Subject: Welding robots for our own cells

We run arc-welding cells in our own plants and on customers' sites, and we pay for every repair ourselves. We need 300 six-axis MIG/MAG welding robot arms a year, each on its own stand, with torch, wire feeder and spool. Cabinet and welder are ours.

The work lies on tables 800 mm high, in front of the robot and on both sides. The arm must carry 6 kg at the flange and reach 1.45 m from its upright axis to the wrist centre. It must turn at least 150 degrees each way. Our stored programs count on axis speeds of 156, 143, 222, 341, 300 and 504 degrees/s, from base to flange. The wire tip must return to the same place within 0.1 mm.

The torch has to get inside frames without its cable catching on clamps. If it hits something, the robot must stop.

The cabinet drives six 220 V servo axes with about 2.6 kW in all. The welder gives 350 A at 35% duty and 280 A at 60%, through a 50-70 plug to IEC 60974-12. We use 1.2 mm wire on 15 kg spools, 270 mm across and 100 mm wide, with a bore of 50.5 to 52 mm and a drive hole to ISO 544.

There is spatter and grinding dust everywhere, so we ask for IP54. The robot is bolted to concrete, on no more than 650 x 650 mm of floor. Our lift truck limits it to 250 kg with its stand.

Our fitters must be able to change motors and torch parts on site with hand tools, while the arm stays on its stand. A robot that is unplugged for a move must not lose its axis positions.

We aim at a price of 9,000 dollars each, without cabinet and welder.

The designer's answer:

## What the work asks of the arm

The payload weighs 6 x 9.81 = 59 N. The flange stands 118 mm beyond the wrist centre, so J2, the shoulder, carries that weight at up to 1.40 m: 82 N m before the arm's own weight. The welding current heats like 280 x √0.6 = 217 A, which asks for a 70 mm² lead.

With tables at 800 mm, a shoulder 395 mm over the floor would work from below. A 500 mm stand lifts it to 895 mm.

The links follow from the reach: the shoulder stands 170 mm ahead of J1, the upper arm is 610 mm, and the wrist centre lies 650 mm ahead of J3 and 170 mm over it. Stretched out, that is 170 + 610 + √(650² + 170²) = 1,452 mm.

## Where cables, motors and wire go

| Choice | Taken | Rejected | Why |
|---|---|---|---|
| Torch cable | through J4 and between two wrist cheeks | loop outside the forearm | a 24 mm cable beside the torch catches on clamps |
| J3 motor | at the elbow | at the shoulder, with a parallel link | at the elbow it costs J2 3.7 kg x 9.81 x 0.61 = 22 N m, and saves the link and its pivots |
| Upper arm | on one side | fork round the shoulder | a fork has to span 74 + 195 = 269 mm of barrel and motor, and stands in the way when the motor comes out |
| Wire feeder | on the elbow | on the floor | 3.2 kg costs J2 19 N m, but the wire is pushed only through forearm, wrist and torch |
| Upper arm metal | aluminium | ductile iron | about 9 kg would become 24 kg and add 15 x 9.81 x 0.305 = 45 N m at J2, which has no such reserve |

The spool stands on the turret and turns with it, so the wire conduit never crosses J1.

## Six axes against their loads

All motors run at 3,000 rpm and have a brake.

| Axis | Motor, total ratio | Speed, deg/s | Payload's share, N m | Rated / peak, N m |
|---|---|---|---|---|
| J1 | 1.5 kW, 103/29 x 32.5 = 115 | 156 | 0, upright axis | 440 / 1,200 |
| J2 | 1.5 kW, 126 | 143 | 82 | 412 / 1,029 |
| J3 | 750 W, 81 | 222 | 46 | 160 / 460 |
| J4 | 400 W, 44/25 x 30 = 52.8 | 341 | 7 | 30 / 48 |
| J5 | 100 W, 24/20 x 50 = 60 | 300 | 7 | 13 / 34 |
| J6 | 100 W, 54/20 x 30/15 x 77/13 = 32.0 | 563 | 0, on the axis | 8 / 22.5 |

J1 to J3 have cycloidal reducers, J4 and J5 strain-wave ones. Their own bearings carry the joints, and a ball bearing supports the wrist's far cheek. With the arm's weight, I estimate that J2 holds 407 of its 412 N m when stretched out. That is still to be tested.

## Keeping the middle open

J1's reducer is hollow. Seven cables and the gas hose rise through a sleeve whose bushes leave 38 mm, and fill 49% of it. A gear pair puts the motor beside them.

J4's motor sits beside its axis and drives by belt, so a guide tube with a 50 mm bore takes the torch cable and four leads for the wrist motors.

J6 is the hard one, since a solid reducer like J5's would block the cable there. A belt and a bevel pair on the J5 axis drive a 13-tooth pinion, and this turns a ring gear round a 30 mm cable way. Play here shows at the wire: the contact tip ends 57 mm off the J6 axis, so 3 arc minutes move it 0.05 mm. Pinion and ring gear are therefore ground after hardening, an eccentric sleeve sets their mesh, and shims set the bevels. A swivel in the collision sensor keeps J6 from twisting the torch cable.

## Stand and stops

The stand is welded from one tube, 70 x 40 x 3 mm, on a 570 mm square plate. J2's peak reaction alone, 1,029 N m over the 721 mm between opposite anchors, pulls on one of them with 1.4 kN. An emergency stop has still to be worked out against the anchors' hold in concrete. The welded top isn't faced; the base's feet are shimmed.

A pin under the turret meets a buffer at 167 degrees, just beyond the ±165 degrees of travel. J2 and J3 have polyurethane buffers 3 degrees beyond theirs.

## Making 300 a year

Sand patterns suit this number. Die-casting tools would have to be paid off by few pieces, and milling such hollow links from solid wastes most of the metal.

| Pieces | Material | Process | What it asks of the shape |
|---|---|---|---|
| Base, turret | ductile iron | sand casting, milling | draft, 3 mm stock on most machined faces |
| Upper arm, elbow, forearm, wrist | aluminium A356 | sand casting, milling | openings through which cores are held |
| Legs, rails | S235 tube | sawing, welding | square ends |
| Floor, motor and feeder plates, spool post | S235 | laser, some bent | one thickness each |
| Connector box | DC01 | laser, bending | four sides from one blank |
| J1 gears, J6 pinion and ring gear | 16MnCr5 | hobbing, hardening, grinding | run-out for the hob |
| Cable and eccentric sleeves, trunnion, tool flange | C45 | turning | round forms |
| Forearm cover, spool hood | ABS, PC | vacuum forming | draft, even wall |
| Harness covers | PA12 | powder printing | none for tools |
| Torch and wire-guide insulators | phenolic laminate | turning | plain walls |
| Torch neck, its jacket | copper, 304 | tube bending | one bend |

Motors, reducers, belts, bevel gears, bearings, feeder, collision sensor and connectors are bought.

## Live wire, dead housings

The wire is at welding voltage right back to the spool. An acetal hub and two laminate bushes keep it off the turret. At the torch, the current runs inside an insulated conductor, so sensor housing, hand nut and neck jacket are dead.

Leads for J3 to J6 and the feeder run with the gas hose in a 28 mm conduit, clamped twice in the upper arm. The welding lead runs beside it.

## Building and repairing it

The stand is welded first. Then follow base, J1 reducer and turret; shoulder and upper arm; the elbow with J3 and J4; forearm, wrist and J6 gears; and last the harness, feeder, torch and spool.

J1's motor lifts out upward, J4's comes out forward, and the others sideways. Slots in both links of each joint take a key, which finds the zero again. A battery in the connector box keeps the encoders' turn counters alive, and is changed through a lid.

## Check against the brief

| Target | Verdict |
|---|---|
| 6 kg at the flange | to be tested; by estimate, J2 has only 5 N m to spare, and needs a larger reducer if the arm comes out heavier |
| 1.45 m reach | met, 1,452 mm |
| Tables at 800 mm | met in reach: with the flange down, the contact tip hangs 353 mm under the wrist centre, which still gets 1.42 m out, in front and on both sides |
| 150 degrees each way | met, 165 |
| Axis speeds | met at rated motor speed, for each axis alone and together: J6 still reaches 537 degrees/s when J5 runs against it at full speed. With 18 teeth on its motor pulley instead of 20 it would drop to 481, so I give up a tenth of its torque. The controller limits J6 to 504 |
| 0.1 mm at the wire tip | missed by sum when a point is approached from both sides: J6 may take 0.05, and the 0.16 mm play of J1's gears 0.16 / 77 / 32.5 x 1,452 = 0.09. J1's motor needs an eccentric seat to close that mesh; then all axes are to be tested |
| Cable clear of clamps | to be tested; it runs between the forearm's beams, but stands about 5 mm above them near the wrist, where they must be raised |
| Stop on collision | to be tested; the sensor opens the safety circuit |
| 220 V, about 2.6 kW | to be tested; 60% of 4,350 W at once is 2.6 kW |
| Welder and its plug | plug and lead met, 217 A on a lead that bears about 250 A in a bundle; torch cable and contact tip to be tested |
| Wire spools | met: 50 mm hub, drive pin 44.5 mm off the axis, and 140 mm of radius in the hood for the spool's 135 |
| IP54 | missed in part: motors, reducers and connector box are built for it, but belt covers and cable ways only stop fingers and spatter. The covers must be sealed, also round J4's turning guide tube, and the leads and plugs in the open cable ways must be tight in themselves. All must pass a dust and splash test |
| 650 mm of floor | met, 570 |
| 250 kg | met by estimate: 150 + 61 + 7 = 218 kg |
| Repairs on site | missed for the motors of J2 and J3, which can't come out safely yet; the rest met in layout, times to be tested; see below |
| Positions kept when unplugged | met in layout; the battery's life, by sum 2,400 mAh / 0.3 mA = 8,000 h, is to be tested |
| 9,000 dollars | not costed, drives and castings must first be quoted; served by sand castings, one stand tube, laser-cut plates, formed covers and catalogue drives |

The brakes of J2 and J3 are in their motors, so the arm must be propped before either comes out. A makeshift prop can slip and drop the arm on the fitter, so each of the two joints needs a brace that bolts to both links, wherever a dead motor has left them, and holds them without it. Where it seats on the castings, and how it fits every angle and still bears the arm, 407 N m at J2, has to be worked out. J4 and J5 lose their brakes in the same way, so the wrist must hang at rest first.

Weak spots:

- The J4 belt and its cover lie round the cable way. To change that belt or the J4 motor, the fitter first draws out the torch cable and the wrist leads.
- The conduit bends to about R45 at the forward ends of J2 and J3. This stays open until it is checked against the bending limits of the trunks inside; if they ask for more, the loops must grow.
- The neck's jacket yields at an estimated 450 N on the nozzle; the sensor must be shown to trip below that.
- Ground gears for J6 need a specialist.

The model that follows has neither the braces for J2 and J3, the seals for IP54, the eccentric seat for J1's motor nor the raised beams. It can't be released until all are drawn and tested.

design.py (build123d, millimetres) builds the pieces and their assembly, and ends with product, the parts list, where each made piece names the folder of its shop programs. Its other words: bodies: what moves as one, the first standing still; joins: how the copies of a body hold; joints: a tree, each at 0 in the pose drawn; couples: gears, screws, belts and cables; cables: drawn only; order: each copy with the way it comes from, and how far; show: about six seconds of the product at work; stands: false if it is held, hung or bolted down; mounted: what a wall, door or bench holds; yearly: how many are made in a year; spec: the ratings, loads, sizes and flows of such a product; drives: what moves each axis; tools: tool points with their payload; unit: two parts of one bought reducer or screw. Part 1 of 5:

FILE: design.py
"""Six-axis MIG/MAG welding robot with a hollow wrist, 6 kg at 1.45 m, on a welded stand.

Each link is drawn about its own joint, as it stands at the zero marks: x along the shoulder axis, -y ahead, z up.
"""
import math
from functools import cache
from typing import NamedTuple

from build123d import *


# ---------------------------------------------------------------- axes
STAND_H = 500
SHOULDER = (-170, 395)  # y and z of J2 over the stand's top
UPPER_ARM = 610
ELBOW_RISE = 170  # J4 over J3
FOREARM = 650  # wrist centre ahead of J3
POSE_J2, POSE_J3, POSE_J5 = 3, 1, 87  # degrees forward from upright, and down from straight

# ---------------------------------------------------------------- shop rules
DRAFT = 1.5
STOCK = 3  # on cast faces that are machined
LEAD_IN = 0.5
SLIP = 0.03  # off a spigot's diameter
H7 = 0.02  # on a bore that takes a bought unit, and off that unit's h7 pilot; over 100 it is jig-ground in iron and milled to a gauge in aluminium
TIGHT = 0.03  # off a hole that grips a dowel
PRESS = 0.08  # on a tube that is pressed in
SNUG, GRIP, SLIDE = 0.012, 0.008, 0.01  # a bearing has one ring tight, in its seat or on its journal; the other slides
O_RING_CORD, O_RING_GROOVE = 2, (3, 1.5)  # width and depth
PITCH = {3: 0.5, 4: 0.7, 5: 0.8, 6: 1, 8: 1.25, 10: 1.5, 12: 1.75, 16: 2}
CLEAR = {3: 3.4, 4: 4.5, 5: 5.5, 6: 6.6, 8: 9, 10: 11, 12: 13.5, 16: 18}
TAP_DRILL = {3: 2.5, 4: 3.3, 5: 4.2, 6: 5, 8: 6.8, 10: 8.5, 12: 10.2, 16: 14}
DRILL_POINT = 140
MARK_W = 6
EYE_THREAD, EYE_DEPTH, EYE_SEAT = 12, 22, 32  # for DIN 580 eyebolts of 340 kg each, which come out before the robot runs
CUT = Mode.SUBTRACT


# ---------------------------------------------------------------- places
def spot(side, level, at=(0, 0)):
    """The point at this level along the side's axis; at gives the two other coordinates, in x, y, z order."""
    u, v = at
    return Vector({"X": (level, u, v), "Y": (u, level, v), "Z": (u, v, level)}[side[-1]])


def sign(side):
    return -1 if side[0] == "-" else 1


def way(side):
    return spot(side, sign(side))


def facing(side, level=0, at=(0, 0)):
    """A plane through that point whose normal looks toward the side."""
    return Plane(spot(side, level, at), x_dir=(0, 1, 0) if side[-1] == "X" else (1, 0, 0), z_dir=way(side))


def on(side, level=0, at=(0, 0)):
    return Location(facing(side, level, at))


def across(axis, level):
    """The sketch plane at that level whose own x and y are the two other coordinates."""
    return {"X": Plane.YZ.offset(level), "Y": Plane.XZ.offset(-level), "Z": Plane.XY.offset(level)}[axis]


def polar(r, angle, centre=(0, 0)):
    return (centre[0] + r * math.cos(math.radians(angle)), centre[1] + r * math.sin(math.radians(angle)))


def circle_of(d, count, start=0, centre=(0, 0)):
    return [polar(d / 2, start + 360 * k / count, centre) for k in range(count)]


def corners_of(w, h, centre=(0, 0)):
    return [(centre[0] + i * w / 2, centre[1] + j * h / 2) for i, j in ((1, 1), (-1, 1), (-1, -1), (1, -1))]


def slope(angle):
    return math.tan(math.radians(angle))


# ---------------------------------------------------------------- outlines: circles (u, v, r) in anticlockwise order, r negative in a hollow
def rounded(*corners):
    """The circles that round a polygon's corners (u, v, radius)."""
    circles = []
    for k, (u, v, r) in enumerate(corners):
        p = Vector(u, v)
        a, b = (Vector(*corners[k - 1][:2]) - p).normalized(), (Vector(*corners[(k + 1) % len(corners)][:2]) - p).normalized()
        centre = p + (a + b) * (r / abs(a.cross(b).Z))
        circles.append((centre.X, centre.Y, r if a.cross(b).Z < 0 else -r))
    return circles


def oblong(u0, u1, v0, v1, r):
    return [(u1 - r, v0 + r, r), (u1 - r, v1 - r, r), (u0 + r, v1 - r, r), (u0 + r, v0 + r, r)]


def swung(circles, angle, centre):
    """An outline, turned in its plane and moved to the centre."""
    return [(*polar(math.hypot(u, v), math.degrees(math.atan2(v, u)) + angle, centre), r) for u, v, r in circles]


def tangents(circles, inset=0):
    """For each circle, the straight that leaves it for the next."""
    runs = []
    for (u, v, r), (u2, v2, r2) in zip(circles, circles[1:] + circles[:1]):
        out = math.degrees(math.atan2(v2 - v, u2 - u) - math.acos((r - r2) / math.hypot(u2 - u, v2 - v)))
        runs.append((polar(r - inset, out, (u, v)), polar(r2 - inset, out, (u2, v2))))
    return runs


def outline(circles, inset=0, plane=Plane.XY):
    """The face inside a band that is drawn tight round the circles."""
    with BuildSketch(plane) as sketch:
        if len(circles) == 1:
            with Locations(circles[0][:2]):
                Circle(circles[0][2] - inset)
        else:
            runs = tangents(circles, inset)
            with BuildLine():
                for (a, b), (c, _) in zip(runs, runs[1:] + runs[:1]):
                    Line(a, b)
                    TangentArc(b, c, tangent=Vector(b) - Vector(a))
            make_face()
    return sketch.sketch


# ---------------------------------------------------------------- features
def slab(axis, circles, start, end, inset=0, mode=Mode.ADD):
    """An outline extruded along an axis."""
    extrude(outline(circles, inset, across(axis, start)), abs(end - start), dir=spot(axis, end - start).normalized(), mode=mode)


def disc(axis, d, start, end, at=(0, 0), mode=Mode.ADD):
    slab(axis, [(*at, d / 2)], start, end, mode=mode)


def block(x0, x1, y0, y1, z0, z1, mode=Mode.ADD):
    with Locations(((x0 + x1) / 2, (y0 + y1) / 2, (z0 + z1) / 2)):
        Box(abs(x1 - x0), abs(y1 - y0), abs(z1 - z0), mode=mode)


def turned(profile, plane=Plane.XY, mode=Mode.ADD):
    """A profile of (radius, height) or (radius, height, corner radius), revolved about the plane's normal."""
    with BuildSketch(Plane(plane.origin, x_dir=plane.x_dir, z_dir=-plane.y_dir)) as sketch:
        with BuildLine():
            Polyline(*[p[:2] for p in profile], close=True)
        make_face()
        for r, h, radius in (p for p in profile if len(p) > 2):
            fillet(sketch.vertices().sort_by_distance((r, h, 0))[0], radius)
    revolve(sketch.sketch, Axis(plane.origin, plane.z_dir), mode=mode)


def lathe(shape):
    """A turned piece along z, from two lists of (radius, z): its outside and its bore, each from the lower end up."""
    outside, bore = shape
    turned(outside + (bore or [(0, outside[0][1]), (0, outside[-1][1])])[::-1])


def spanner_flats(size, start, end):
    for side in (-1, 1):
        block(-size, size, side * size / 2, side * size, start, end, CUT)


def tapered(axis, circles, widest, *ends, inset=0, draft=DRAFT, edge=0):
    """A cast shape: the outline at one level, drafted toward one or two ends, whose edges are rounded."""
    with BuildPart() as shape:
        loft([outline(circles, inset + abs(level - widest) * slope(draft), across(axis, level)) for level in sorted({widest, *ends})], ruled=True)
        if edge:
            fillet([e for e in shape.edges() if any(abs(e.center().dot(spot(axis, 1)) - end) < 1e-3 for end in ends)], edge)
    return shape.part


def lofted(axis, rows):
    """A faceted cast shape through rows of (level, outline)."""
    with BuildPart() as shape:
        loft([outline(circles, 0, across(axis, level)) for level, circles in rows], ruled=True)
    return shape.part


class Cut(NamedTuple):
    """A machined feature. The tool comes from the side.

    face: all is taken down to the level, from depth above it; pocket: from the level down by depth; size is a diameter or an outline.
    bore: a seat with a lead-in. groove: for an O-ring in a face, by its outside. drill, ream, tap: blind holes, depth at full size. thru, tap_thru: through a wall of that depth.
    """
    kind: str
    side: str
    level: float
    size: object
    depth: float
    spots: list = [(0, 0)]

    def below(self, depth):
        return self.level - sign(self.side) * depth

    @property
    def drilled(self):
        """Depth of the drill's full diameter."""
        return self.depth + (2.5 * PITCH[self.size] if self.kind == "tap" else 0.55 if self.kind == "ream" else 0)


def face_seal(side, level, bore, *spots):
    """The groove for an O-ring of this bore."""
    return Cut("groove", side, level, bore + 2 * O_RING_CORD, O_RING_GROOVE[1], list(spots))


def zero_mark(side, level, angle, radii, at=(0, 0), depth=8):
    """A radial slot; the mastering key goes into the slots of both links only when the joint stands at its mark."""
    return Cut("pocket", side, level, [(*polar(r, angle, at), MARK_W / 2) for r in radii], depth)


def hole_profile(cut):
    r, deep = cut.size / 2, cut.depth
    if cut.kind == "groove":
        return [(r - O_RING_GROOVE[0], 0), (r, 0), (r, -deep), (r - O_RING_GROOVE[0], -deep)]
    if cut.kind == "bore":
        return [(0, 0), (r + LEAD_IN, 0), (r, -LEAD_IN), (r, -deep), (0, -deep)]
    if cut.kind in ("thru", "tap_thru"):
        return [(0, 0), (r, 0), (r, -deep), (0, -deep)]
    core = TAP_DRILL[cut.size] / 2 if cut.kind == "tap" else round(cut.size - 0.2, 1) / 2 if cut.kind == "ream" else r
    step = [(r, -deep), (core, -deep)] if core < r else []
    return [(0, 0), (r, 0), *step, (core, -cut.drilled), (0, -cut.drilled - core / slope(DRILL_POINT / 2))]


def machine(cuts):
    """Takes machined features off the part that is being built."""
    for cut in cuts:
        if cut.kind in ("face", "pocket"):
            end = cut.below(cut.depth if cut.kind == "pocket" else -cut.depth)
            for u, v in cut.spots:
                shape = [(a + u, b + v, r) for a, b, r in cut.size] if isinstance(cut.size, list) else [(u, v, cut.size / 2)]
                slab(cut.side[1], shape, cut.level, end, mode=CUT)
        else:
            with BuildPart(mode=Mode.PRIVATE) as tool:
                turned(hole_profile(cut))
            with Locations(*[on(cut.side, cut.level, at) for at in cut.spots]):
                add(tool.part, mode=CUT)


def involute(module, teeth, shift, backlash):
    """One flank of a tooth that points along x, from root to tip, as (radius, half angle in degrees)."""
    pressure = math.radians(20)
    pitch = module * teeth / 2
    base, root, tip = pitch * math.cos(pressure), pitch + module * (shift - 1.25), pitch + module * (shift + 1)
    half = (module * (math.pi / 2 + 2 * shift * math.tan(pressure)) - backlash) / (2 * pitch) + math.tan(pressure) - pressure
    radii = [max(base, root) + (tip - max(base, root)) * k / 4 for k in range(5)]
    flank = [(r, math.degrees(half - math.tan(math.acos(base / r)) + math.acos(base / r))) for r in radii]
    return [(root, flank[0][1])] * (root < base - 0.02) + flank


class Gear(NamedTuple):
    module: float
    teeth: int
    shift: float = 0
    backlash: float = 0.08

    @property
    def tip_d(self):
        return self.module * (self.teeth + 2 + 2 * self.shift)

    @property
    def pitch_r(self):
        return self.module * self.teeth / 2


def hobbed(blank, gear, start, end):
    """A turned blank, less the gaps of an involute wheel between two levels; a tooth points along x."""
    lathe(blank)
    flank, step = involute(*gear), 360 / gear.teeth
    with BuildPart(mode=Mode.PRIVATE) as gap:
        with BuildSketch(Plane.XY.offset(start)):
            with BuildLine():
                left, right = [polar(r, a) for r, a in flank], [polar(r, step - a) for r, a in flank]
                for side in (left, right):
                    if len(side) > 5:
                        Line(*side[:2])
                    Spline(*side[-5:])
                ThreePointArc(left[0], polar(flank[0][0], step / 2), right[0])
                Polyline(left[-1], polar(gear.tip_d / 2 + gear.module, step / 2), right[-1])
            make_face()
        extrude(amount=end - start)
    with PolarLocations(0, gear.teeth):
        add(gap.part, mode=CUT)


def cast(body, cores):
    """Starts a part as it leaves the sand."""
    add(body)
    for core in cores:
        add(core, mode=CUT)


# ================================================================ stand: welded from one size of tube
STAND_W, STAND_D = 390, 400
TUBE_W, TUBE_H, TUBE_WALL, TUBE_R = 40, 70, 3, 4
FLOOR_PLATE, FLOOR_T = 570, 10
TOP_T, TOP_OVERHANG = 15, 25  # the welded stand is too tall to be faced on the mill: the feet are shimmed to 0.1
LOWER_RAIL = 80
LEG_LENGTH = STAND_H - TOP_T - FLOOR_T
CROSS_RAIL, SIDE_RAIL = STAND_W - 2 * TUBE_W, STAND_D - 2 * TUBE_H
LEGS = corners_of(STAND_W - TUBE_W, STAND_D - TUBE_H)
RAIL_LEVELS = (LOWER_RAIL + TUBE_H / 2, STAND_H - TOP_T - TUBE_H / 2)
ANCHORS, ANCHOR_STUD = corners_of(510, 510), FLOOR_T + 20
FEET = corners_of(270, 270)  # the bolts go through to nuts, with room for a socket inside the rails
BASE_DOWELS = [(30, -170), (-66, 180)]
TOP_HOLES = Cut("thru", "+Z", TOP_T, CLEAR[16], TOP_T, FEET)
TOP_DOWELS = Cut("ream", "+Z", TOP_T, 10 - TIGHT, 10, BASE_DOWELS)
TOP_OPENING = oblong(-75, 75, -75, 160, 25)  # for the screws and the grease plug under the base
RAIL_VENT = Cut("thru", "-Y", -TUBE_H / 2, 4, TUBE_WALL)  # lets the air out in welding


@cache
def make_floor_plate():
    with BuildPart() as plate:
        slab("Z", oblong(-FLOOR_PLATE / 2, FLOOR_PLATE / 2, -FLOOR_PLATE / 2, FLOOR_PLATE / 2, 3), 0, FLOOR_T)
        machine([Cut("thru", "+Z", FLOOR_T, 14, FLOOR_T, ANCHORS), Cut("thru", "+Z", FLOOR_T, 8, FLOOR_T, LEGS)])
    return plate.part


def tube(length):
    with BuildSketch() as section:
        RectangleRounded(TUBE_W, TUBE_H, TUBE_R)
        RectangleRounded(TUBE_W - 2 * TUBE_WALL, TUBE_H - 2 * TUBE_WALL, TUBE_R - TUBE_WALL, mode=CUT)
    extrude(section.sketch, length / 2, both=True)


@cache
def make_leg():
    with BuildPart() as leg:
        tube(LEG_LENGTH)
    return leg.part


@cache
def make_cross_rail():
    with BuildPart() as rail:
        tube(CROSS_RAIL)
        machine([RAIL_VENT])
    return rail.part


@cache
def make_side_rail():
    with BuildPart() as rail:
        tube(SIDE_RAIL)
        machine([RAIL_VENT])
    return rail.part


@cache
def make_top_plate():
    with BuildPart() as plate:
        slab("Z", oblong(-STAND_W / 2, STAND_W / 2, -STAND_D / 2, STAND_D / 2 + TOP_OVERHANG, 4), 0, TOP_T)
        slab("Z", TOP_OPENING, 0, TOP_T, mode=CUT)
        machine([TOP_HOLES, TOP_DOWELS])
    return plate.part


# ================================================================ base and J1
DRUM_R, DRUM_H, DRUM_WALL = 157, 116, 9
FOOT_T = 25
BASE_CEILING, J1_SEAT = 40, 56
NECK_END, NECK_TOP = 205, 92
J1_CARRIER_D, J1_PILOT_D, J1_CASE_D = 140, 182, 222  # hollow cycloidal reducer, size 50C
J1_FLANGE, TURRET_SEAT = 100, 120
SLEEVE_D, SLEEVE_BORE, SLEEVE_COLLAR, SLEEVE_TOP = 48, 40, 50, 226
BOX_POSTS, EARTH_POINT = corners_of(132, 48, (0, 56)), (66, 56)

BASE_SOLE = Cut("face", "-Z", 0, oblong(-190, 190, -195, 220, 5), STOCK)
BASE_CEILING_FACE = Cut("face", "-Z", BASE_CEILING, 142, STOCK)
BASE_SLEEVE_BORE = Cut("bore", "-Z", BASE_CEILING, SLEEVE_D, J1_SEAT - BASE_CEILING)
BASE_CARRIER_HOLES = Cut("thru", "-Z", BASE_CEILING, CLEAR[10], J1_SEAT - BASE_CEILING, circle_of(118, 9, 90))
BASE_DOWEL_HOLE = Cut("ream", "-Z", 0, 10, 16, BASE_DOWELS[:1])
DOWEL_LINE = math.degrees(math.atan2(BASE_DOWELS[1][1] - BASE_DOWELS[0][1], BASE_DOWELS[1][0] - BASE_DOWELS[0][0]))
DOWEL_SLOT_L, DOWEL_SLOT_W = 14, BASE_DOWEL_HOLE.size + H7  # the second dowel only clocks the base: its slot points at the first
BASE_DOWEL_SLOT = Cut("pocket", "-Z", 0, swung(oblong(-DOWEL_SLOT_L / 2, DOWEL_SLOT_L / 2, -DOWEL_SLOT_W / 2, DOWEL_SLOT_W / 2, 4), DOWEL_LINE, (0, 0)), BASE_DOWEL_HOLE.depth, BASE_DOWELS[1:])
CLAMP_AT, CLAMP_LEVEL = 144, 43
BASE_CLAMP_FACE = Cut("face", "-Z", CLAMP_LEVEL, oblong(-44, 44, CLAMP_AT - 12, CLAMP_AT + 12, 10), STOCK + 1)
BASE_CLAMP_TAPS = Cut("tap", "-Z", CLAMP_LEVEL, 5, 11, [(x, CLAMP_AT + 5) for x in (-35, 35)])
BASE_DRAINS = Cut("thru", "+Z", 51, CLEAR[6], 10, circle_of(230, 4, 45))  # they also take the screws that hold it on the mill
BASE_RING_FACE = Cut("face", "+Z", J1_SEAT + 5, 168, STOCK)
BASE_PILOT = Cut("bore", "+Z", BASE_RING_FACE.level, J1_CARRIER_D + H7, 5)
CARRIER_RING = 60  # bore of the O-ring that keeps the grease from a carrier's screws
BASE_GROOVE = face_seal("+Z", J1_SEAT, 98, (0, 0))
BASE_SUMP = Cut("pocket", "+Z", J1_SEAT, 90, 2)  # grease goes in at the turret's deck, down through the reducer, and out by the plug in this floor
BASE_GREASE_TAP = Cut("tap_thru", "-Z", BASE_CEILING, 10, BASE_SUMP.below(BASE_SUMP.depth) - BASE_CEILING, [(0, -38)])
BASE_FOOT_FACES = Cut("face", "+Z", FOOT_T, 34, STOCK, FEET)
BASE_FOOT_HOLES = Cut("thru", "+Z", FOOT_T, CLEAR[16], FOOT_T, FEET)
STOP_PIN_D, STOP_PIN_HALF = 24, 24  # half of each pin is pressed in
J1_BUFFER, BASE_PIN_AT = (56, 40), (0, 180)  # the turret's pin meets the buffer at 167 degrees
BASE_BUFFER_FACE = Cut("face", "+Z", NECK_TOP - 2, oblong(-30, 30, -21, 27, 10), 2, [BASE_PIN_AT])
BASE_PIN_SEAT = Cut("bore", "+Z", BASE_BUFFER_FACE.level, STOP_PIN_D, STOP_PIN_HALF, [BASE_PIN_AT])
J1_MARK = -18
BASE_ZERO_MARK = zero_mark("+Z", DRUM_H, J1_MARK, (DRUM_R - 13, DRUM_R + 3))
BASE_NECK_FACE = Cut("face", "+Y", NECK_END, oblong(-90, 90, -10, 100, 5), 5)
BASE_BOX_TAPS = Cut("tap", "+Y", NECK_END, 5, 10, [*BOX_POSTS, EARTH_POINT])


@cache
def base_body():
    with BuildPart() as base:
        add(tapered("Z", [(0, 0, DRUM_R + 1)], -STOCK, DRUM_H, edge=3))
        for x, y in FEET:
            add(tapered("Z", [(x, y, 35), (0.55 * x, 0.55 * y, 54)], -STOCK, FOOT_T + 2, edge=3))
            for side in (-26, 26):
                with Locations(Rot(0, 0, math.degrees(math.atan2(y, x))) * Pos(0, side)):
                    add(lofted("Z", [(FOOT_T - 2, oblong(140, 190, -6, 6, 4)), (58, oblong(140, 153, -4, 4, 3))]))
        add(tapered("Z", oblong(-48, 48, -186, -130, 8), -STOCK, 36, edge=3))
        add(tapered("Z", oblong(-80, 80, 110, NECK_END + 5, 8), -STOCK, NECK_TOP, edge=4))
        well = DRUM_R - DRUM_WALL
        turned([(0, J1_SEAT + 8), (81, J1_SEAT + 8), (84, 51, 3), (well - 2, 51, 6), (well, DRUM_H), (0, DRUM_H)], mode=CUT)
    return base.part


@cache
def base_cores():
    """The cable room under the deck, with its tunnel to the connector box."""
    with BuildPart() as room:
        turned([(0, -25), (DRUM_R - DRUM_WALL, -25), (DRUM_R - DRUM_WALL - 1, 41, 6), (76, 41, 2), (72, BASE_CEILING - STOCK), (21, BASE_CEILING - STOCK), (21, 90), (0, 90)])
        slab("Y", oblong(-52, 52, -25, 40, 8), 100, 195)
        slab("Y", oblong(-50, 50, 12, 62, 8), 160, 240)
    return [room.part]


@cache
def make_base():
    with BuildPart() as base:
        cast(base_body(), base_cores())
        machine([BASE_SOLE, BASE_CEILING_FACE, BASE_SLEEVE_BORE, BASE_CARRIER_HOLES, BASE_DOWEL_HOLE, BASE_DOWEL_SLOT, BASE_CLAMP_FACE, BASE_CLAMP_TAPS])
        machine([BASE_RING_FACE, BASE_PILOT, BASE_GROOVE, BASE_FOOT_FACES, BASE_FOOT_HOLES, BASE_BUFFER_FACE, BASE_PIN_SEAT, BASE_ZERO_MARK])
        machine([BASE_NECK_FACE, BASE_BOX_TAPS, BASE_DRAINS, BASE_SUMP, BASE_GREASE_TAP])
    return base.part


SLEEVE_FOOT, MOUTH_R, MOUTH_DEPTH, MOUTH_LIP = BASE_CEILING - 3, 21.5, 12, 3
LINED_R = SLEEVE_BORE / 2 - 1  # a flared acetal bush in each mouth keeps the cables off the steel
SLEEVE = ([(SLEEVE_COLLAR / 2, SLEEVE_FOOT), (SLEEVE_COLLAR / 2, BASE_CEILING), ((SLEEVE_D + PRESS) / 2, BASE_CEILING), ((SLEEVE_D + PRESS) / 2, J1_SEAT), (SLEEVE_D / 2 - 0.05, J1_SEAT + 1), (SLEEVE_D / 2 - 0.05, SLEEVE_TOP - 2), (SLEEVE_D / 2 - 1, SLEEVE_TOP)],
          [(MOUTH_R + LEAD_IN, SLEEVE_FOOT), (MOUTH_R, SLEEVE_FOOT + LEAD_IN), (MOUTH_R, SLEEVE_FOOT + MOUTH_DEPTH), (SLEEVE_BORE / 2, SLEEVE_FOOT + MOUTH_DEPTH + 1.5),
           (SLEEVE_BORE / 2, SLEEVE_TOP - MOUTH_DEPTH - 1.5), (MOUTH_R, SLEEVE_TOP - MOUTH_DEPTH), (MOUTH_R, SLEEVE_TOP - LEAD_IN), (MOUTH_R + LEAD_IN, SLEEVE_TOP)])
SLEEVE_BUSH = ([(MOUTH_R - LEAD_IN, -MOUTH_DEPTH), (MOUTH_R + 0.05, 1.5 - MOUTH_DEPTH), (MOUTH_R + 0.05, 0), (SLEEVE_D / 2, 0), (SLEEVE_D / 2, MOUTH_LIP)],
               [(LINED_R + LEAD_IN, -MOUTH_DEPTH), (LINED_R, 1.5 - MOUTH_DEPTH), (LINED_R, -1), (LINED_R + 0.7, 1), (LINED_R + 2, 2.4), (LINED_R + 3.5, MOUTH_LIP)])


@cache
def make_cable_sleeve():
    with BuildPart() as sleeve:
        lathe(SLEEVE)
    return sleeve.part


@cache
def make_sleeve_bush():
    with BuildPart() as bush:
        lathe(SLEEVE_BUSH)
    return bush.part


CENTRE_GEAR, J1_PINION = Gear(1.5, 103), Gear(1.5, 29)
J1_MOTOR_ANGLE = 110
J1_MOTOR = polar(CENTRE_GEAR.pitch_r + J1_PINION.pitch_r, J1_MOTOR_ANGLE)
J1_GEAR_SEAT, J1_GEAR_TOP, J1_GEAR_WEB, J1_GEAR_BORE, J1_PAD = 140, 155, 148, 62, 218
CENTRE_GEAR_BLANK = ([(CENTRE_GEAR.tip_d / 2, J1_GEAR_SEAT), (CENTRE_GEAR.tip_d / 2, J1_GEAR_TOP)],
                     [(J1_GEAR_BORE / 2 + LEAD_IN, J1_GEAR_SEAT), (J1_GEAR_BORE / 2, J1_GEAR_SEAT + LEAD_IN), (J1_GEAR_BORE / 2, J1_GEAR_WEB), (62, J1_GEAR_WEB), (64, J1_GEAR_WEB + 2), (64, J1_GEAR_TOP)])
CENTRE_GEAR_HOLES = Cut("thru", "+Z", J1_GEAR_WEB, CLEAR[5], J1_GEAR_WEB - J1_GEAR_SEAT, circle_of(80, 6))
PINION_FOOT, PINION_TEETH, PINION_TOP = J1_GEAR_SEAT - 1, J1_GEAR_TOP + 2, J1_PAD - 7
PINION_BORE, PINION_KEYWAY = 22, (6, 13.8)  # DIN 6885 keyway: width, and its top from the axis
J1_PINION_BLANK = ([(J1_PINION.tip_d / 2, PINION_FOOT), (J1_PINION.tip_d / 2, PINION_TEETH), (19, PINION_TEETH), (18, PINION_TEETH + 1), (18, PINION_TOP - 1), (17, PINION_TOP)],
                   [(PINION_BORE / 2, PINION_FOOT), (PINION_BORE / 2, PINION_TOP - LEAD_IN), (PINION_BORE / 2 + LEAD_IN, PINION_TOP)])


@cache
def make_centre_gear():
    with BuildPart() as gear:
        hobbed(CENTRE_GEAR_BLANK, CENTRE_GEAR, J1_GEAR_SEAT, J1_GEAR_TOP)
        machine([CENTRE_GEAR_HOLES])
    return gear.part


@cache
def make_j1_pinion():
    with BuildPart() as pinion:
        hobbed(J1_PINION_BLANK, J1_PINION, PINION_FOOT, PINION_TEETH)
        block(0, PINION_KEYWAY[1], -PINION_KEYWAY[0] / 2, PINION_KEYWAY[0] / 2, PINION_FOOT, PINION_TOP, CUT)
    return pinion.part


STOP_PIN_AT = (0, -178)
STOP_PIN_R = (STOP_PIN_D + TIGHT) / 2
STOP_PIN = ([(STOP_PIN_R - 1, -STOP_PIN_HALF), (STOP_PIN_R, 1 - STOP_PIN_HALF), (STOP_PIN_R, STOP_PIN_HALF - 2), (STOP_PIN_R - 0.6, STOP_PIN_HALF)], [])


@cache
def make_stop_pin():
    with BuildPart() as pin:
        lathe(STOP_PIN)
    return pin.part


# ---------------------------------------------------------------- connector box
# Its corners, and the seams of panel and lid, are closed with sealant
BOX_W, BOX_H, BOX_MIDDLE, BOX_T, BOX_SPACER, PANEL_T = 220, 110, 75, 1.5, 80, 4
BOX_BEND_R = 1.5
BOX_DEPTH = BOX_T + BOX_SPACER
BOX_FRAME = Plane((0, NECK_END, BOX_MIDDLE), x_dir=(-1, 0, 0), z_dir=(0, 1, 0))  # box, board and panel are drawn lying, z to the rear
BOX_HOLES = [(x, z - BOX_MIDDLE) for x, z in BOX_POSTS]
BOX_EARTH = (-EARTH_POINT[0], EARTH_POINT[1] - BOX_MIDDLE)
BOX_WINDOW = oblong(-42, 42, -48, -18, 8)  # shut by the cable entry
LID_WINDOW, LID_SCREWS, CLINCH_HOLE = oblong(-40, 40, 14, 68, 8), corners_of(96, 40, (0, 41)), 5.4  # x and z on the top; the cell comes out here
BOARD_W, BOARD_H, BOARD_T, BOARD_AT, BOARD_LEVEL = 130, 34, 1.6, (0, 30), 8
BOARD_HOLES = corners_of(BOARD_W - 8, BOARD_H - 8)
BOARD_POSTS = corners_of(BOARD_W - 8, BOARD_H - 8, BOARD_AT)
CELL_PEGS = Cut("thru", "+Z", BOARD_T, 2.6, BOARD_T, [(-23.25, 6), (23.25, -6)])
SOCKETS = [(-32, 0), (32, 0)]  # power and signal; heavy-duty bulkhead housings, size 10B: cut-out 35 x 65, holes 32 x 83, 57 over the levers
WELD_TERMINAL, GAS_INLET = (87, -19), (87, 36)
TERMINAL_D, TERMINAL_SHELL, TERMINAL_KEY, TERMINAL_TAIL = 30, 40, (4, 17.5), -25  # IEC 60974-12 twist-lock socket for the 13 pin; its key: width, and top from the axis
PANEL_TAPS = Cut("tap_thru", "+Z", PANEL_T, 4, PANEL_T, [hole for at in SOCKETS for hole in corners_of(32, 83, at)])


def upstand(plane, edge, width, height, t, r):
    """A flange bent up from a blank that lies on the plane: its outer face stands at x = edge."""
    with BuildSketch(Plane(plane.origin, x_dir=plane.x_dir, z_dir=-plane.y_dir)) as section:
        with Locations((edge - r - t, r + t)):
            Circle(r + t)
            Circle(r, mode=CUT)
            Rectangle(r + t, r + t, align=(Align.MIN, Align.MAX), mode=Mode.INTERSECT)
        with Locations((edge, r + t)):
            Rectangle(t, height - r - t, align=(Align.MAX, Align.MIN))
    extrude(section.sketch, width / 2, both=True)


@cache
def make_connector_box():
    bend = BOX_BEND_R + BOX_T
    with BuildPart() as box:
        Box(BOX_W - 2 * bend, BOX_H - 2 * bend, BOX_T, align=(Align.CENTER, Align.CENTER, Align.MIN))
        for turn, edge, width in ((0, BOX_W, BOX_H), (90, BOX_H, BOX_W), (180, BOX_W, BOX_H), (270, BOX_H, BOX_W)):
            upstand(Plane.XY.rotated((0, 0, turn)), edge / 2, width - 2 * bend, BOX_DEPTH, BOX_T, BOX_BEND_R)
        slab("Z", BOX_WINDOW, 0, BOX_T, mode=CUT)
        machine([Cut("thru", "+Z", BOX_T, CLEAR[5], BOX_T, [*BOX_HOLES, BOX_EARTH]), Cut("thru", "+Z", BOX_T, 4.2, BOX_T, BOARD_POSTS)])
        slab("Y", LID_WINDOW, BOX_H / 2 - BOX_T, BOX_H / 2, mode=CUT)
        machine([Cut("thru", "+Y", BOX_H / 2, CLINCH_HOLE, BOX_T, LID_SCREWS)])
    return box.part


@cache
def make_battery_lid():
    with BuildPart() as lid:
        slab("Z", oblong(-55, 55, 6, 76, 6), 0, BOX_T)
        machine([Cut("thru", "+Z", BOX_T, CLEAR[4], BOX_T, LID_SCREWS)])
    return lid.part


@cache
def make_connector_panel():
    with BuildPart() as panel:
        slab("Z", oblong(-BOX_W / 2, BOX_W / 2, -BOX_H / 2, BOX_H / 2, 3), 0, PANEL_T)
        for x, y in SOCKETS:
            slab("Z", oblong(x - 17.5, x + 17.5, y - 32.5, y + 32.5, 2), 0, PANEL_T, mode=CUT)
        machine([PANEL_TAPS, *(Cut("thru", "+Z", PANEL_T, d, PANEL_T, spots) for d, spots in ((CLEAR[5], BOX_HOLES), (TERMINAL_D + 0.5, [WELD_TERMINAL]), (12.5, [GAS_INLET])))])
        (x, y), half = WELD_TERMINAL, TERMINAL_KEY[0] / 2 + 0.15
        block(x - half, x + half, y, y + TERMINAL_KEY[1] + 0.5, 0, PANEL_T, CUT)
    return panel.part


@cache
def make_battery_board():
    with BuildPart() as board:
        slab("Z", oblong(-BOARD_W / 2, BOARD_W / 2, -BOARD_H / 2, BOARD_H / 2, 2), 0, BOARD_T)
        machine([Cut("thru", "+Z", BOARD_T, 3.2, BOARD_T, BOARD_HOLES), CELL_PEGS])  # screws, and the cell holder's pegs
    return board.part


# ================================================================ drives as bought
class Servo(NamedTuple):
    """An AC servo motor, flange on z = 0, shaft toward +z, sockets toward +y."""
    frame: float
    corner_d: float
    circle: float
    screw: int
    flange: float
    stator: float  # these three are lengths from the flange
    brake: float
    length: float
    cap_d: float
    spigot: tuple
    shaft: tuple
    key: int  # 0: the shaft has a flat
    sockets: tuple  # threads of the power and the encoder socket; none: short leads with plugs


SERVO_130 = Servo(130, 168, 145, 8, 12, 100, 135, 195, 72, (110, 5), (22, 55), 6, (20, 12))
SERVO_90 = Servo(90, 118, 100, 6, 10, 72, 100, 150, 68, (80, 3), (16, 35), 5, (16, 12))
SERVO_60 = Servo(60, 80, 70, 5, 9, 80, 112, 150, 54, (50, 3), (14, 30), 5, (16, 12))
SERVO_40 = Servo(40, 52, 46, 4, 7, 55, 78, 100, 36, (30, 2.5), (8, 25), 0, ())


class Cycloidal(NamedTuple):
    """A solid cycloidal reducer; levels are x on the joint, whose motor flange is x = 0."""
    outer_d: float
    pilot_d: float
    output_d: float
    seat: float
    back: float
    wall: float  # where the housing's motor wall begins
    case_circle: float
    case_screw: int
    output_circle: float
    output_screw: int
    gear_d: float
    servo: Servo


SIZE_42N = Cycloidal(159, 136, 118, -38, -16.5, -14, 147, 6, 94, 10, 36, SERVO_130)
SIZE_25N = Cycloidal(133, 113, 96, -40, -20, -18, 123, 5, 76, 8, 28, SERVO_90)
BARREL_END, ARM_FACE, OUTPUT_FACE, CASE_FLANGE = -74, -76, -82, -58


def barrel_cuts(unit, at, barrel_d):
    """The seats of a cycloidal reducer and its motor, in a barrel along x."""
    servo = unit.servo
    return {
        "end": Cut("face", "-X", BARREL_END, barrel_d + 4, STOCK, [at]),
        "room": Cut("bore", "-X", BARREL_END, unit.outer_d + 1, unit.seat - BARREL_END, [at]),
        "pilot": Cut("bore", "-X", unit.seat, unit.pilot_d + H7, unit.wall - unit.seat, [at]),
        "case taps": Cut("tap", "-X", unit.seat, unit.case_screw, 2.75 * unit.case_screw, circle_of(unit.case_circle, 16, 11.25, at)),
        "zero mark": zero_mark("-X", BARREL_END, 180, (unit.outer_d / 2 - 3, barrel_d / 2 + 4), at),
        "motor face": Cut("face", "+X", 0, servo.corner_d + 3, STOCK, [at]),
        "spigot": Cut("bore", "+X", 0, servo.spigot[0] + H7, -unit.wall, [at]),
        "motor seal": face_seal("+X", 0, servo.spigot[0] + 5, at),
        "motor taps": Cut("tap", "+X", 0, servo.screw, min(1.75 * servo.screw + 1, -unit.wall - 2), circle_of(servo.circle, 4, 45, at)),  # they end short of the grease
    }


def barrel_core(unit, at):
    servo = unit.servo
    room, pilot, spigot, cup = (unit.outer_d + 1) / 2 - STOCK, unit.pilot_d / 2 - STOCK, servo.spigot[0] / 2 - STOCK, servo.corner_d / 2 + 3
    with BuildPart() as core:
        turned([(0, -110), (room, -110), (room, unit.seat - STOCK), (pilot, unit.seat - STOCK), (pilot, unit.wall - STOCK), (spigot, unit.wall - STOCK), (spigot, STOCK), (cup, STOCK), (cup, 70), (0, 70)], facing("+X", 0, at))
    return core.part


# ================================================================ turret
SHOULDER_R, SHOULDER_END = 96, 38
RIM_R, RIM_TOP, DECK = 168, 140, 212
PIN_BOSS_HALF = 21
SHELF, POST_FACE = 258, 126
J2_BARREL = barrel_cuts(SIZE_42N, SHOULDER, 2 * SHOULDER_R)
J2_STOP = 73  # degrees back, where the arm's buffer meets the lug
BAR_HALF, BUFFER_X, BUFFER_D, BUFFER_H, BUFFER_STUD = 50, -59, 30, 20, 8
J2_AHEAD, J2_BUFFER = 98, (-281, 309)  # degrees forward, where the arm's bar meets the buffer on the bracket; y and z of its seat

TURRET_SOLE = Cut("face", "-Z", TURRET_SEAT, 400, STOCK)
TURRET_PILOT = Cut("bore", "-Z", TURRET_SEAT, J1_PILOT_D + H7, 15)
TURRET_CASE_TAPS = Cut("tap", "-Z", TURRET_SEAT, 8, 17, circle_of(208, 8, J1_MOTOR_ANGLE + 22.5))
TURRET_PIN_SEAT = Cut("bore", "-Z", TURRET_SEAT, STOP_PIN_D, STOP_PIN_HALF, [STOP_PIN_AT])
TURRET_ZERO_MARK = zero_mark("-Z", TURRET_SEAT, J1_MARK, (RIM_R - 22, RIM_R + 4))
TURRET_BUFFER_TAP = Cut("tap", "+Z", J2_BUFFER[1], BUFFER_STUD, 12, [(BUFFER_X, J2_BUFFER[0])])
TURRET_PAD = Cut("face", "+Z", J1_PAD, 176, STOCK, [J1_MOTOR])
TURRET_SPIGOT = Cut("bore", "+Z", J1_PAD, SERVO_130.spigot[0] + H7, 7, [J1_MOTOR])
TURRET_MOTOR_TAPS = Cut("tap", "+Z", J1_PAD, 8, 15, circle_of(SERVO_130.circle, 4, 45, J1_MOTOR))
TURRET_GROOVE = face_seal("+Z", J1_PAD, SERVO_130.spigot[0] + 5, J1_MOTOR)
TURRET_J1_GREASE = Cut("tap_thru", "+Z", DECK, 10, 13, [(54, -50)])  # in; it comes out under the base
TURRET_SEAL_FACE = Cut("face", "-Z", DECK - 8, 70, STOCK)
TURRET_SEAL_SEAT = Cut("bore", "-Z", TURRET_SEAL_FACE.level, 62, 8)
JUNCTION_L, JUNCTION_H, JUNCTION_SCREWS = 64, 38, [(26, -10), (-26, 10)]
TURRET_JUNCTION, TURRET_JUNCTION_W = (-136, -91), 50
TURRET_SHELF_FACE = Cut("face", "+Z", SHELF, oblong(-185, -96, -132, -52, 10), 6)
TURRET_SHELF_TAPS = Cut("tap", "+Z", SHELF, 5, 10, [(TURRET_JUNCTION[0] + u, TURRET_JUNCTION[1] + v) for u, v in JUNCTION_SCREWS])
TURRET_CLAMP_AT = (70, -26)  # on the rib, for the leads of J1 and J2
TURRET_CLAMP_FACE = Cut("face", "+Z", 318, oblong(-22, 22, -38, 38, 10), 4, [TURRET_CLAMP_AT])
TURRET_CLAMP_TAPS = Cut("tap", "+Z", TURRET_CLAMP_FACE.level, 5, 10, [polar(23, a, TURRET_CLAMP_AT) for a in (90, 270)])
WELD_LEAD_D, WELD_CLAMP_L, WELD_CLAMP_W, WELD_CLAMP_H, WELD_CLAMP_SCREWS = 15, 20, 40, 26, [(0, -13), (0, 13)]
TURRET_WELD_CLAMP, PLINTH_EYE = (-128, 2), (-130, 51)
TURRET_PLINTH = Cut("face", "+Z", 232, oblong(-152, -104, -28, 76, 10), STOCK)  # for that clamp and an eyebolt
TURRET_WELD_TAPS = Cut("tap", "+Z", TURRET_PLINTH.level, 5, 11, [(TURRET_WELD_CLAMP[0], TURRET_WELD_CLAMP[1] + y) for _, y in WELD_CLAMP_SCREWS])
# Three eyes round the centre of mass carry the turret level, or the whole arm, folded; a fourth on the elbow steadies it
TURRET_EYE_FACE = Cut("face", "+Z", 511, 60, 5, [(-15, SHOULDER[0])])
TURRET_SIDE_EYE_FACE = Cut("face", "+Z", 253, EYE_SEAT, 4, [(98, 64)])
SIDE_EYE_BOSS = 26  # stands under the rib's overhang, round this eye's thread
TURRET_EYE_TAPS = [Cut("tap", "+Z", face.level, EYE_THREAD, EYE_DEPTH, spots) for face, spots in ((TURRET_EYE_FACE, TURRET_EYE_FACE.spots), (TURRET_SIDE_EYE_FACE, TURRET_SIDE_EYE_FACE.spots), (TURRET_PLINTH, [PLINTH_EYE]))]
TURRET_GREASE_TAP = Cut("tap_thru", "+Y", SHOULDER[0] + SHOULDER_R + 1, 10, 16, [(-18, SHOULDER[1])])
TURRET_GREASE_WAY = Cut("drill", "+Y", TURRET_GREASE_TAP.below(16), TAP_DRILL[10], 15, TURRET_GREASE_TAP.spots)
TURRET_VENTS = Cut("thru", "+Z", DECK + 1, CLEAR[6], 16, [polar(135, a) for a in (0, 55, 194)])  # they also take the screws that hold it on the mill
TURRET_POST_FACE = Cut("face", "+X", POST_FACE, oblong(2, 98, DECK - 1, 270, 10), STOCK)
TURRET_POST_TAPS = Cut("tap", "+X", POST_FACE, 8, 16, [(32, 238), (54, 224)])
FEED_RIB_ANGLE = 25  # under the deck, a rib that widens toward the spool post's boss feeds the reducer's ring as it freezes
FEED_RIB = [(140, oblong(80, 115, -15, 15, 8)), (DECK, oblong(80, 141, -20, 20, 8))]  # level and section


def prow(x0, x1, nose, shoulder, back):
    """A level section of the pedestal: front and back lean away from the parting at x = 0."""
    return rounded((x0, shoulder, 8), (0, nose, 60), (x1, shoulder, 8), (x1, back, 8), (0, back + 4, 60), (x0, back, 8))


def turret_skirt():
    turned([(0, TURRET_SEAT - STOCK), (RIM_R, TURRET_SEAT - STOCK), (RIM_R, RIM_TOP, 3), (163, 145, 3), (157, DECK - 4, 8), (0, DECK + 4)])


def motor_pad():
    turned([(0, 140), (44, 140), (46, 186, 8), (86, 200, 4), (86, J1_PAD + STOCK), (0, J1_PAD + STOCK)], facing("+Z", 0, J1_MOTOR))
    disc("Z", 74, DECK, J1_PAD + STOCK)


def plinth():
    (x, y), half = TURRET_WELD_CLAMP, EYE_SEAT / 2
    front = y - WELD_CLAMP_W / 2 - 2
    slab("Z", [(x - half + 2, front + 2, 2), (x + half - 2, front + 2, 2), (*PLINTH_EYE, half)], DECK - 9, TURRET_PLINTH.level + STOCK)
    block(x, -80, front, PLINTH_EYE[1] + half, DECK - 9, DECK - 1)  # fills the deck's slope behind it, so that the pattern draws

@cache
def turret_body():
    with BuildPart() as turret:
        turret_skirt()
        add(lofted("Z", [(142, prow(-96, 104, -158, -118, -60)), (215, prow(-82, 72, -168, -150, -60)), (297, prow(-72, 42, -208, -205, -60)), (332, prow(-72, 35, -238, -235, -106))]))
        add(tapered("X", [(*SHOULDER, SHOULDER_R + 1)], 0, BARREL_END - STOCK, SHOULDER_END, edge=1.5))
        add(lofted("Z", [(200, prow(-84, 118, -104, -100, 78)), (305, prow(-70, 77, -106, -102, 6)), (318, prow(-68, 66, -124, -120, -80))]))  # the two ribs
        add(tapered("X", oblong(-166, -140, 150, 198, 6), 0, -8, 58, draft=4, edge=4))  # plate boss
        add(tapered("X", oblong(STOP_PIN_AT[1] - PIN_BOSS_HALF, -155, TURRET_SEAT - STOCK - 1, 153, 4), 0, -PIN_BOSS_HALF, PIN_BOSS_HALF, edge=3))  # boss for the stop pin
        add(tapered("X", rounded((-120, 214, 5), (-100, 214, 5), (-100, 242, 6), (-62, 242, 5), (-62, SHELF + 6, 5), (-120, SHELF + 6, 6)), 0, -170, draft=1.1))  # shelf for the harness
        add(tapered("X", oblong(14, 86, 194, 258, 8), 0, POST_FACE + STOCK))  # boss for the spool post
        add(tapered("X", oblong(SHOULDER[0] - 16, SHOULDER[0] + 16, 480, TURRET_EYE_FACE.level + 4, 4), 0, -36, 4))  # eyebolt boss
        add(tapered("X", swung(oblong(BAR_HALF + BUFFER_H - 1.5, BAR_HALF + BUFFER_H + 26, 40, 136, 5), -J2_STOP, SHOULDER), 0, -73, edge=3))  # stop lug
        front, top = J2_BUFFER[0] - 19, J2_BUFFER[1] + 1.5
        add(tapered("X", rounded((front, top - 26, 5), (-180, top - 42, 5), (-180, top, 5), (front, top, 4)), 0, -74, edge=2))  # buffer bracket
        add(tapered("X", rounded((-262, top - 14, 3), (-164, 164, 3), (-150, 164, 3), (-190, top - 14, 3)), 0, -10, 8, edge=2))  # front rib
        add(tapered("X", oblong(TURRET_CLAMP_AT[1] - 31, TURRET_CLAMP_AT[1] + 31, 296, TURRET_CLAMP_FACE.level + 4, 4), 0, 83, edge=2))  # pad for the lead clamp
        motor_pad()
        plinth()
    return turret.part


@cache
def turret_cores():
    with BuildPart() as underside:
        turned([(117, 100), (151, 100), (148, DECK - 13, 8), (98, DECK - 12, 6), (98, 160, 10), (117, 146, 6)])
        add(lofted("Z", [(z, swung(section, FEED_RIB_ANGLE, (0, 0))) for z, section in FEED_RIB]), mode=CUT)
        turned([(0, 90), (41, 90), (41, 168), (62, 184), (62, DECK), (0, DECK)], facing("+Z", 0, J1_MOTOR), CUT)
        turned([(0, 100), (J1_PILOT_D / 2 - STOCK, 100), (J1_PILOT_D / 2 - STOCK, DECK - 12, 8), (26, DECK - 10, 3), (26, J1_PAD + STOCK), (0, J1_PAD + STOCK)])
        turned([(0, 128), (30, 128, 4), (31, 194), (52, 196), (52, J1_PAD + STOCK), (0, J1_PAD + STOCK)], facing("+Z", 0, J1_MOTOR))
        disc("Z", 410, 90, TURRET_SEAT - STOCK)
        disc("Z", 17, DECK - 18, DECK, TURRET_MOTOR_TAPS.spots[3], CUT)  # keeps this tap out of the grease
    with BuildPart() as bay:
        add(lofted("Z", [(DECK, oblong(-70, 58, -148, -50, 10)), (290, oblong(-60, 32, -186, -50, 10))]))
        add(lofted("Z", [(DECK, oblong(-70, 100, -88, 215, 10)), (308, oblong(-58, 63, -88, 215, 10)), (322, oblong(-58, 54, -80, 215, 10))]))
        slab("Z", oblong(-140, 0, -40, 215, 10), DECK - 1, 322)
        with BuildPart(mode=Mode.ADD):
            slab("Z", oblong(-140, 70, 90, 215, 10), 150, DECK + 2)
            with BuildPart(mode=CUT):
                turret_skirt()
        with BuildPart(mode=CUT):
            motor_pad()
            plinth()
            x, y = TURRET_SIDE_EYE_FACE.spots[0]
            slab("Z", [(x, y, SIDE_EYE_BOSS / 2), (POST_FACE, y, SIDE_EYE_BOSS / 2)], DECK - 9, TURRET_SIDE_EYE_FACE.level)
    return [underside.part, bay.part, barrel_core(SIZE_42N, SHOULDER)]


@cache
def make_turret():
    with BuildPart() as turret:
        cast(turret_body(), turret_cores())
        machine([TURRET_SOLE, TURRET_PILOT, TURRET_CASE_TAPS, TURRET_PIN_SEAT, TURRET_ZERO_MARK, TURRET_SEAL_FACE, TURRET_SEAL_SEAT])
        machine([TURRET_PAD, TURRET_SPIGOT, TURRET_GROOVE, TURRET_MOTOR_TAPS, TURRET_SHELF_FACE, TURRET_SHELF_TAPS, TURRET_EYE_FACE, TURRET_GREASE_TAP, TURRET_GREASE_WAY])
        machine([*J2_BARREL.values(), TURRET_POST_FACE, TURRET_POST_TAPS, TURRET_VENTS, TURRET_J1_GREASE, TURRET_BUFFER_TAP, TURRET_CLAMP_FACE, TURRET_CLAMP_TAPS])
        machine([TURRET_PLINTH, TURRET_WELD_TAPS, TURRET_SIDE_EYE_FACE, *TURRET_EYE_TAPS])
    return turret.part


# ================================================================ upper arm: a closed channel for the cables, ribbed toward the motors
ARM_PARTING, ARM_WEB, ARM_BACK, ARM_WALL = -92, -86, -170, 9
ARM_HUBS = ((0, 87, -130, SIZE_42N), (UPPER_ARM, 68, -114, SIZE_25N))  # height, radius, outer face, reducer
ARM_SCREW_FACE = -98
ARM_BACK_START, ARM_BACK_END = 96, UPPER_ARM - 108  # of the channel's flat back
# Beside the cable mouths the channel's side walls thicken into the hubs' rings, and carry the arm's sideways bending
ARM_CHANNEL = ((20, 30, -123, 40), (ARM_BACK_START, ARM_WALL, -122, 50), (ARM_BACK_END, ARM_WALL, -112, 33), (UPPER_ARM - 50, 28, -110, 30))  # height, side wall, start of the chamfer, half width at the back
ARM_MOUTHS, ARM_MOUTH_R = ((87, 50), (UPPER_ARM - 103, 38)), 5  # height and half width of each lip; corner radius
J3_AHEAD = 83  # degrees down, where the bar meets the elbow's buffer
ARM_BARS = ((119, BAR_HALF, BAR_HALF, J2_AHEAD - 90), (UPPER_ARM - 92, 34, 45, 90 - J3_AHEAD))  # stop bars: height, length ahead and behind, slant of the front end
BAR_END = BUFFER_X + BUFFER_D / 2 + 1
ARM_HUB_FACES = [Cut("face", "+X", ARM_FACE, 2 * r + 6, STOCK, [(0, z)]) for z, r, _, _ in ARM_HUBS]
ARM_PILOTS = [Cut("bore", "+X", ARM_FACE, unit.output_d + H7, ARM_FACE - OUTPUT_FACE, [(0, z)]) for z, _, _, unit in ARM_HUBS]
ARM_HOLES = [Cut("thru", "+X", OUTPUT_FACE, CLEAR[unit.output_screw], OUTPUT_FACE - ARM_SCREW_FACE, circle_of(unit.output_circle, 9, 90, (0, z))) for z, _, _, unit in ARM_HUBS]
ARM_SCREW_FACES = [Cut("face", "-X", ARM_SCREW_FACE, unit.output_d - 2, STOCK, [(0, z)]) for z, _, _, unit in ARM_HUBS]
ARM_CENTRES = [(0, z) for z, *_ in ARM_HUBS]
ARM_GROOVES = face_seal("+X", OUTPUT_FACE, CARRIER_RING, *ARM_CENTRES)
ARM_GREASE_TAPS = Cut("tap_thru", "-X", ARM_SCREW_FACE, 10, OUTPUT_FACE - ARM_SCREW_FACE, ARM_CENTRES)  # old grease comes out here
ARM_BUFFER_TAPS = [Cut("tap", "+Y", behind, BUFFER_STUD, 12, [(BUFFER_X, z)]) for z, _, behind, _ in ARM_BARS]
ARM_CLAMPS, ARM_CLAMP_SCREWS = (130, UPPER_ARM - 230), [(6, -9), (6, 9)]  # the upper one lies deep in the channel, so that the cables have length to bend with J3
ARM_CLAMP_HOLES = Cut("thru", "-X", ARM_BACK, CLEAR[5], ARM_WALL, [(y, z + level) for level in ARM_CLAMPS for y, z in ARM_CLAMP_SCREWS])
ARM_TOOLING_HOLES = Cut("thru", "-X", ARM_BACK, CLEAR[6], ARM_WEB - ARM_BACK, [(0, 230), (0, 410)])  # hold it on the gantry
ARM_ZERO_MARKS = [zero_mark("+X", ARM_FACE, 180, (r - 10, r + 4), (0, z)) for z, r, _, _ in ARM_HUBS]


def arm_half_width(z):
    return 86 - 19 * z / UPPER_ARM


def arm_section(z, side, back, flat):
    """Front and rear wall as far as side, then chamfers to the back, which is 2 x flat wide."""
    w = arm_half_width(z)
    half = [(ARM_FACE - 1, w - 0.5, 2), (ARM_PARTING, w, 100), (side, w - 1, 6), (back, flat, 6)]
    return rounded(*half, *[(x, -y, r) for x, y, r in half[::-1]])


def arm_panels():
    """The sunk fields inside and around a diamond of ribs, as corners (y, z)."""
    low, high = 140, UPPER_ARM - 112
    middle, rib = (low + high) / 2, 6
    edge = lambda z: arm_half_width(z) - 12
    fields = [[(0, low + 34), (edge(middle) - rib, middle), (0, high - 34), (rib - edge(middle), middle)]]
    for way_y in (-1, 1):
        for end, way_z in ((low, 1), (high, -1)):
            field = [(way_y * edge(end), end), (way_y * edge(middle), middle - way_z * 22), (way_y * rib, end + way_z * 12), (way_y * rib, end)]
            fields.append(field if way_y * way_z > 0 else field[::-1])
    return fields


@cache
def arm_body():
    with BuildPart() as arm:
        add(lofted("Z", [(z, arm_section(z, *rest)) for z, *rest in ((8, -118, -128, 70), (ARM_BACK_START, -126, ARM_BACK, 55), (ARM_BACK_END, -114, ARM_BACK, 39), (UPPER_ARM - 46, -106, -113, 56), (UPPER_ARM - 6, -106, -112, 56))]))
        for z, r, face, _ in ARM_HUBS:
            add(tapered("X", [(0, z, r + 0.5)], ARM_PARTING, ARM_FACE + STOCK, face, edge=1.5))
        for field in arm_panels():
            add(tapered("X", rounded(*[(y, z, 3) for y, z in field]), ARM_FACE, ARM_WEB, draft=8), mode=CUT)
        for z, ahead, behind, slant in ARM_BARS:
            half = BUFFER_D / 2 + 0.5
            ends = [(behind + 0.5, z + s * half, 3) for s in (-1, 1)] + [(s * half * slope(slant) - ahead - 0.5, z + s * half, 3) for s in (1, -1)]
            add(tapered("X", rounded(*ends), ARM_FACE - 4, BAR_END, edge=1.5))
    return arm.part


@cache
def arm_cores():
    floor, back = ARM_SCREW_FACE - STOCK, ARM_BACK + ARM_WALL
    with BuildPart() as channel:
        rows = []
        for z, wall, side, flat in ARM_CHANNEL:
            w = arm_half_width(z) - wall - 1
            rows.append((z, rounded((floor, w, 5), (side, w, 5), (back, flat, 5), (back, -flat, 5), (side, -w, 5), (floor, -w, 5))))
        add(lofted("Z", rows))
        add(lofted("Z", [(110, oblong(-110, ARM_WEB - 8, -62, 62, 5)), (UPPER_ARM - 100, oblong(-110, ARM_WEB - 8, -50, 50, 5))]))
        for (z, _, _, unit), (lip, half) in zip(ARM_HUBS, ARM_MOUTHS):  # each mouth has blunt edges, and runs tangent into its hub's pocket
            inward = 1 if lip > z else -1
            corners = [(s * (half - ARM_MOUTH_R), lip - inward * ARM_MOUTH_R, ARM_MOUTH_R) for s in (inward, -inward)]
            slab("X", [(0, z, unit.output_d / 2 + 1), *corners], floor, -195)
    return [channel.part]


@cache
def make_upper_arm():
    with BuildPart() as arm:
        cast(arm_body(), arm_cores())
        machine([*ARM_HUB_FACES, *ARM_PILOTS, *ARM_HOLES, *ARM_SCREW_FACES, *ARM_BUFFER_TAPS, *ARM_ZERO_MARKS])
        machine([ARM_GROOVES, ARM_GREASE_TAPS, ARM_CLAMP_HOLES, ARM_TOOLING_HOLES])
    return arm.part


# ================================================================ elbow housing, with J4
J4 = (0, ELBOW_RISE)
ELBOW_R, ELBOW_END, ELBOW_SIDE = 74, 20, -66
J3_BARREL = barrel_cuts(SIZE_25N, (0, 0), 2 * ELBOW_R)
J4_SEAT, J4_RING_D, J4_RING_END, J4_PILOT_D, J4_OUTPUT_D, J4_OUTPUT_FACE, J4_INPUT_FACE, J4_BORE = -276, 150, -294, 122, 104, -299, -228, 57
J4_BOX_FRONT, J4_BOX_BACK, J4_BOX_HALF, J4_FLANGE_R, LIFT_PAD_END = -246, -186, 84, 80, 58
BELT_FLOOR, BELT_RIM, PLATFORM = -108, -68, 92
J4_MOTOR = (118, ELBOW_RISE)
SLEEVE_BEARING = (70, 90, 10)  # 6814
BELT_CASE = oblong(ELBOW_SIDE, 168, ELBOW_RISE - 56, ELBOW_RISE + 56, 12)
ELBOW_JUNCTION, ELBOW_JUNCTION_W, ELBOW_INLET = (-146, 92), 44, (-146, 88)
J3_STOP = 83  # degrees up, where the lug meets the arm's buffer
J3_BUFFER = (-95.5, 42.5)  # y and z of the forward buffer's seat

ELBOW_J4_FACE = Cut("face", "-Y", J4_SEAT, 170, STOCK, [J4])
ELBOW_J4_PILOT = Cut("bore", "-Y", J4_SEAT, J4_PILOT_D + H7, 20, [J4])
ELBOW_J4_TAPS = Cut("tap", "-Y", J4_SEAT, 5, 14, circle_of(138, 12, 15, J4))
ELBOW_ZERO_MARK = zero_mark("-Y", J4_SEAT, 90, (72, 86), J4)  # the key for J4 is forked, and bridges the reducer's ring
ELBOW_RIM_FACE = Cut("face", "+Y", BELT_RIM, oblong(-90, 190, PLATFORM + 12, 250, 10), STOCK)
ELBOW_FLOOR_FACE = Cut("face", "+Y", BELT_FLOOR, oblong(-53, 157, ELBOW_RISE - 46, ELBOW_RISE + 46, 10), STOCK)
ELBOW_BEARING_SEAT = Cut("bore", "+Y", BELT_FLOOR, SLEEVE_BEARING[1] + SLIDE, SLEEVE_BEARING[2] + 0.5, [J4])
ELBOW_PLATE_TAPS = Cut("tap_thru", "+Y", BELT_FLOOR, 5, 15, corners_of(48, 78, J4_MOTOR))
ELBOW_COVER_TAPS = Cut("tap", "+Y", BELT_RIM, 4, 8, [(x, ELBOW_RISE + z) for x in (-48, 52, 150) for z in (-51, 51)])
ELBOW_PLATFORM = Cut("face", "+Z", PLATFORM, oblong(-80, 34, -60, 60, 10), 5)
ELBOW_PLATFORM_TAPS = Cut("tap", "+Z", PLATFORM, 6, 12, corners_of(24, 30, (-38, -33)))
ELBOW_SIDE_FACE = Cut("face", "-X", ELBOW_SIDE + 2, oblong(-36, 36, -26, 42, 10), 4, [ELBOW_JUNCTION])
ELBOW_JUNCTION_TAPS = Cut("tap_thru", "-X", ELBOW_SIDE_FACE.level, 5, 10, [(ELBOW_JUNCTION[0] + u, ELBOW_JUNCTION[1] - v) for u, v in JUNCTION_SCREWS])
ELBOW_CLAMP_TAP = Cut("tap", "-X", ELBOW_SIDE_FACE.level, 4, 11, [(ELBOW_JUNCTION[0], 123.5)])
